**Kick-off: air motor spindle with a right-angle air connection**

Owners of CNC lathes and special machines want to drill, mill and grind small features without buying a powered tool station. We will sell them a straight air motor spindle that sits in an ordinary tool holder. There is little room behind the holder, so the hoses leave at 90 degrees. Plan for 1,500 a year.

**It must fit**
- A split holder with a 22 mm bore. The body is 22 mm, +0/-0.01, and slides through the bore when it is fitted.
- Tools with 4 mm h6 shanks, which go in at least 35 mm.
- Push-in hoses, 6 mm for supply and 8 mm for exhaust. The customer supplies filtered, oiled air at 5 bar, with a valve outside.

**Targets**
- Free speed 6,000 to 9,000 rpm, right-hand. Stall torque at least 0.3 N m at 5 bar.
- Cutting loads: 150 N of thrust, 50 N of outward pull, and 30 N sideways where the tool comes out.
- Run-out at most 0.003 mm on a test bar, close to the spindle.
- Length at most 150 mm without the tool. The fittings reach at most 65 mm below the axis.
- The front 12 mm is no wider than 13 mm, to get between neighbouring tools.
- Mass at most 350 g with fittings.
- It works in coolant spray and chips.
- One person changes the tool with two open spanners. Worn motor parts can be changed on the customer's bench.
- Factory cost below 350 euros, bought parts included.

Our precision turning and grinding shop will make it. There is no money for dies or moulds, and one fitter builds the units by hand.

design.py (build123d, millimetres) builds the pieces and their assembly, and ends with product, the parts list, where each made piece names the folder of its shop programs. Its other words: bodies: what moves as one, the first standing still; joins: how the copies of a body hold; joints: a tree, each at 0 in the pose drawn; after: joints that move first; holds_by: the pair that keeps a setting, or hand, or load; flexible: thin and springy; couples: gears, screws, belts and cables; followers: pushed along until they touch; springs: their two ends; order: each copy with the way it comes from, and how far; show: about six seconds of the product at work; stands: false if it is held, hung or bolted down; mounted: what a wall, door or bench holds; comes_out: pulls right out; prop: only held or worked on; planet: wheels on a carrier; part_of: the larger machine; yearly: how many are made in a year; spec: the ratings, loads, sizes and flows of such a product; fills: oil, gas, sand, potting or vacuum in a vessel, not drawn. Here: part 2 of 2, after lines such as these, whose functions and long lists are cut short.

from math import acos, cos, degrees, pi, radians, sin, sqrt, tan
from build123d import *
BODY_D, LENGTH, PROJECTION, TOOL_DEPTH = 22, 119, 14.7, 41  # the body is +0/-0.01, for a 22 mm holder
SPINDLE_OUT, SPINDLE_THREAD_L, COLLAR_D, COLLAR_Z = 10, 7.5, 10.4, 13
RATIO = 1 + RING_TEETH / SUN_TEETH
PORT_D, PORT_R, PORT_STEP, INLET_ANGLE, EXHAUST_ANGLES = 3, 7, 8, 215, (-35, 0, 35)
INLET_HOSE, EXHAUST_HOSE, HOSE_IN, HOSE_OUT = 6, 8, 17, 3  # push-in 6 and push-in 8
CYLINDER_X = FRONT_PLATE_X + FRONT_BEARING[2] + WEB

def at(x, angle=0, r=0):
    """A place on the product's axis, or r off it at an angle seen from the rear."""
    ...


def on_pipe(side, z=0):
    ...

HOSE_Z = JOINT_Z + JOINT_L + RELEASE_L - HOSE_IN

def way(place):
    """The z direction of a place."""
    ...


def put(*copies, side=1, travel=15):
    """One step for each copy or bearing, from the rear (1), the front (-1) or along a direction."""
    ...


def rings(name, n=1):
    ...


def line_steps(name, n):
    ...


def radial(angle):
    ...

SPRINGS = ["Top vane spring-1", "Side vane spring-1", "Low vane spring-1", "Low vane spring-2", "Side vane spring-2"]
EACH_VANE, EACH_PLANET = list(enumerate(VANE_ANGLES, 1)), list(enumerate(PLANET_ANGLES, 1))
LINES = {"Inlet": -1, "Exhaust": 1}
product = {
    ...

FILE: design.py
    "order": [
        {"put": ["Housing-1"]},
        {"group": "carrier", "steps": [{"put": ["Carrier-1"]}, *put(rings("Carrier bearing"), side=-1),
                                       *put([f"Planet pin-{n}" for n, _ in EACH_PLANET], [f"Planet-{n}" for n, _ in EACH_PLANET])]},
        {"group": "motor", "steps": [
            {"put": ["Rotor-1"]}, *put("Rear plate-1", rings("Rear rotor bearing")),
            *[step for n, a in EACH_VANE for step in put(SPRINGS[n - 1], f"Vane-{n}", side=radial(a), travel=8)],
            *put("Cylinder-1", "Locating pin-1", "Rotor spacer-1", "Front plate-1", rings("Front rotor bearing"),
                 "Thrust ring-1", "Ring gear-1", "@carrier", side=-1, travel=45),  # the gears are meshed by hand, outside the housing
            *put("Locating pin-2", "Rotor wave washer-1", "Port gasket-1", "Rear cap-1")]},
        *put("@motor", travel=75),  # pinned to the cap, it turns with it until the stack is tight
        {"group": "nose", "steps": [
            {"put": ["Spindle-1"]},
            *put(rings("Spindle bearing", 1), rings("Spindle bearing", 2), "Bearing spacer-1", "Nose-1", "Wave washer-1", rings("Spindle bearing", 3), "Lock nut-1", travel=45),
            *put("Dust cover-1", side=-1, travel=20)]},
        *put("@nose", side=-1, travel=20),
        *line_steps("Inlet", 1), *line_steps("Exhaust", 2),
        {"group": "chuck", "steps": [{"put": ["Collet nut-1"]}, *put("Collet-1")]},
        *put("@chuck", side=-1), *put("Test bar-1", side=-1, travel=30)],
    "show": [{"move": {"nut": 720}, "seconds": 1}, {"move": {"tool": 20}, "seconds": 0.6}, {"move": {"tool": 0}, "seconds": 0.6}, {"move": {"nut": 0}, "seconds": 1},
             {"move": {"rotor": 4320}, "seconds": 3.5, "steady": True}],
    "spec": {
        "size": [LENGTH + PROJECTION, None, None], "grams": 310,
        "mates": [[f"{name} collar-1", f"push-in {hose}", list(on_pipe(side, HOSE_Z + HOSE_IN).position), way(on_pipe(side))]
                  for (name, side), hose in zip(LINES.items(), (INLET_HOSE, EXHAUST_HOSE))] + [["Housing-1", "holder bore 22"], ["Collet-1", "tool shank 4"]],
        "work": [{"drive": "rotor", "by": "fluid", "out": "spindle", "travel": 360 / RATIO, "newtons": 330, "rated": 92}],
        "loads": [{"on": "Spindle-1", "newtons": 150, "way": [1, 0, 0]}, {"on": "Spindle-1", "newtons": 30, "way": [0, 0, -1], "at": list(at(-SPINDLE_OUT).position)},
                  {"joint": "spindle", "newton_metres": 0.36}, {"in": "Cylinder-1", "bar": 5}, {"on": "Inlet joint-1", "newtons": 100, "way": [1, 0, 0]}],
        "flows": [{"of": "air", "bar": 5, "in": list(on_pipe(-1, HOSE_Z + HOSE_IN).position), "out": list(at(CYLINDER_X + PORT_STEP, INLET_ANGLE, PORT_R).position)},
                  {"of": "air", "bar": 1, "in": list(at(CYLINDER_X + PORT_STEP, 0, PORT_R).position), "out": list(on_pipe(1, HOSE_Z + HOSE_IN).position)}]},
}
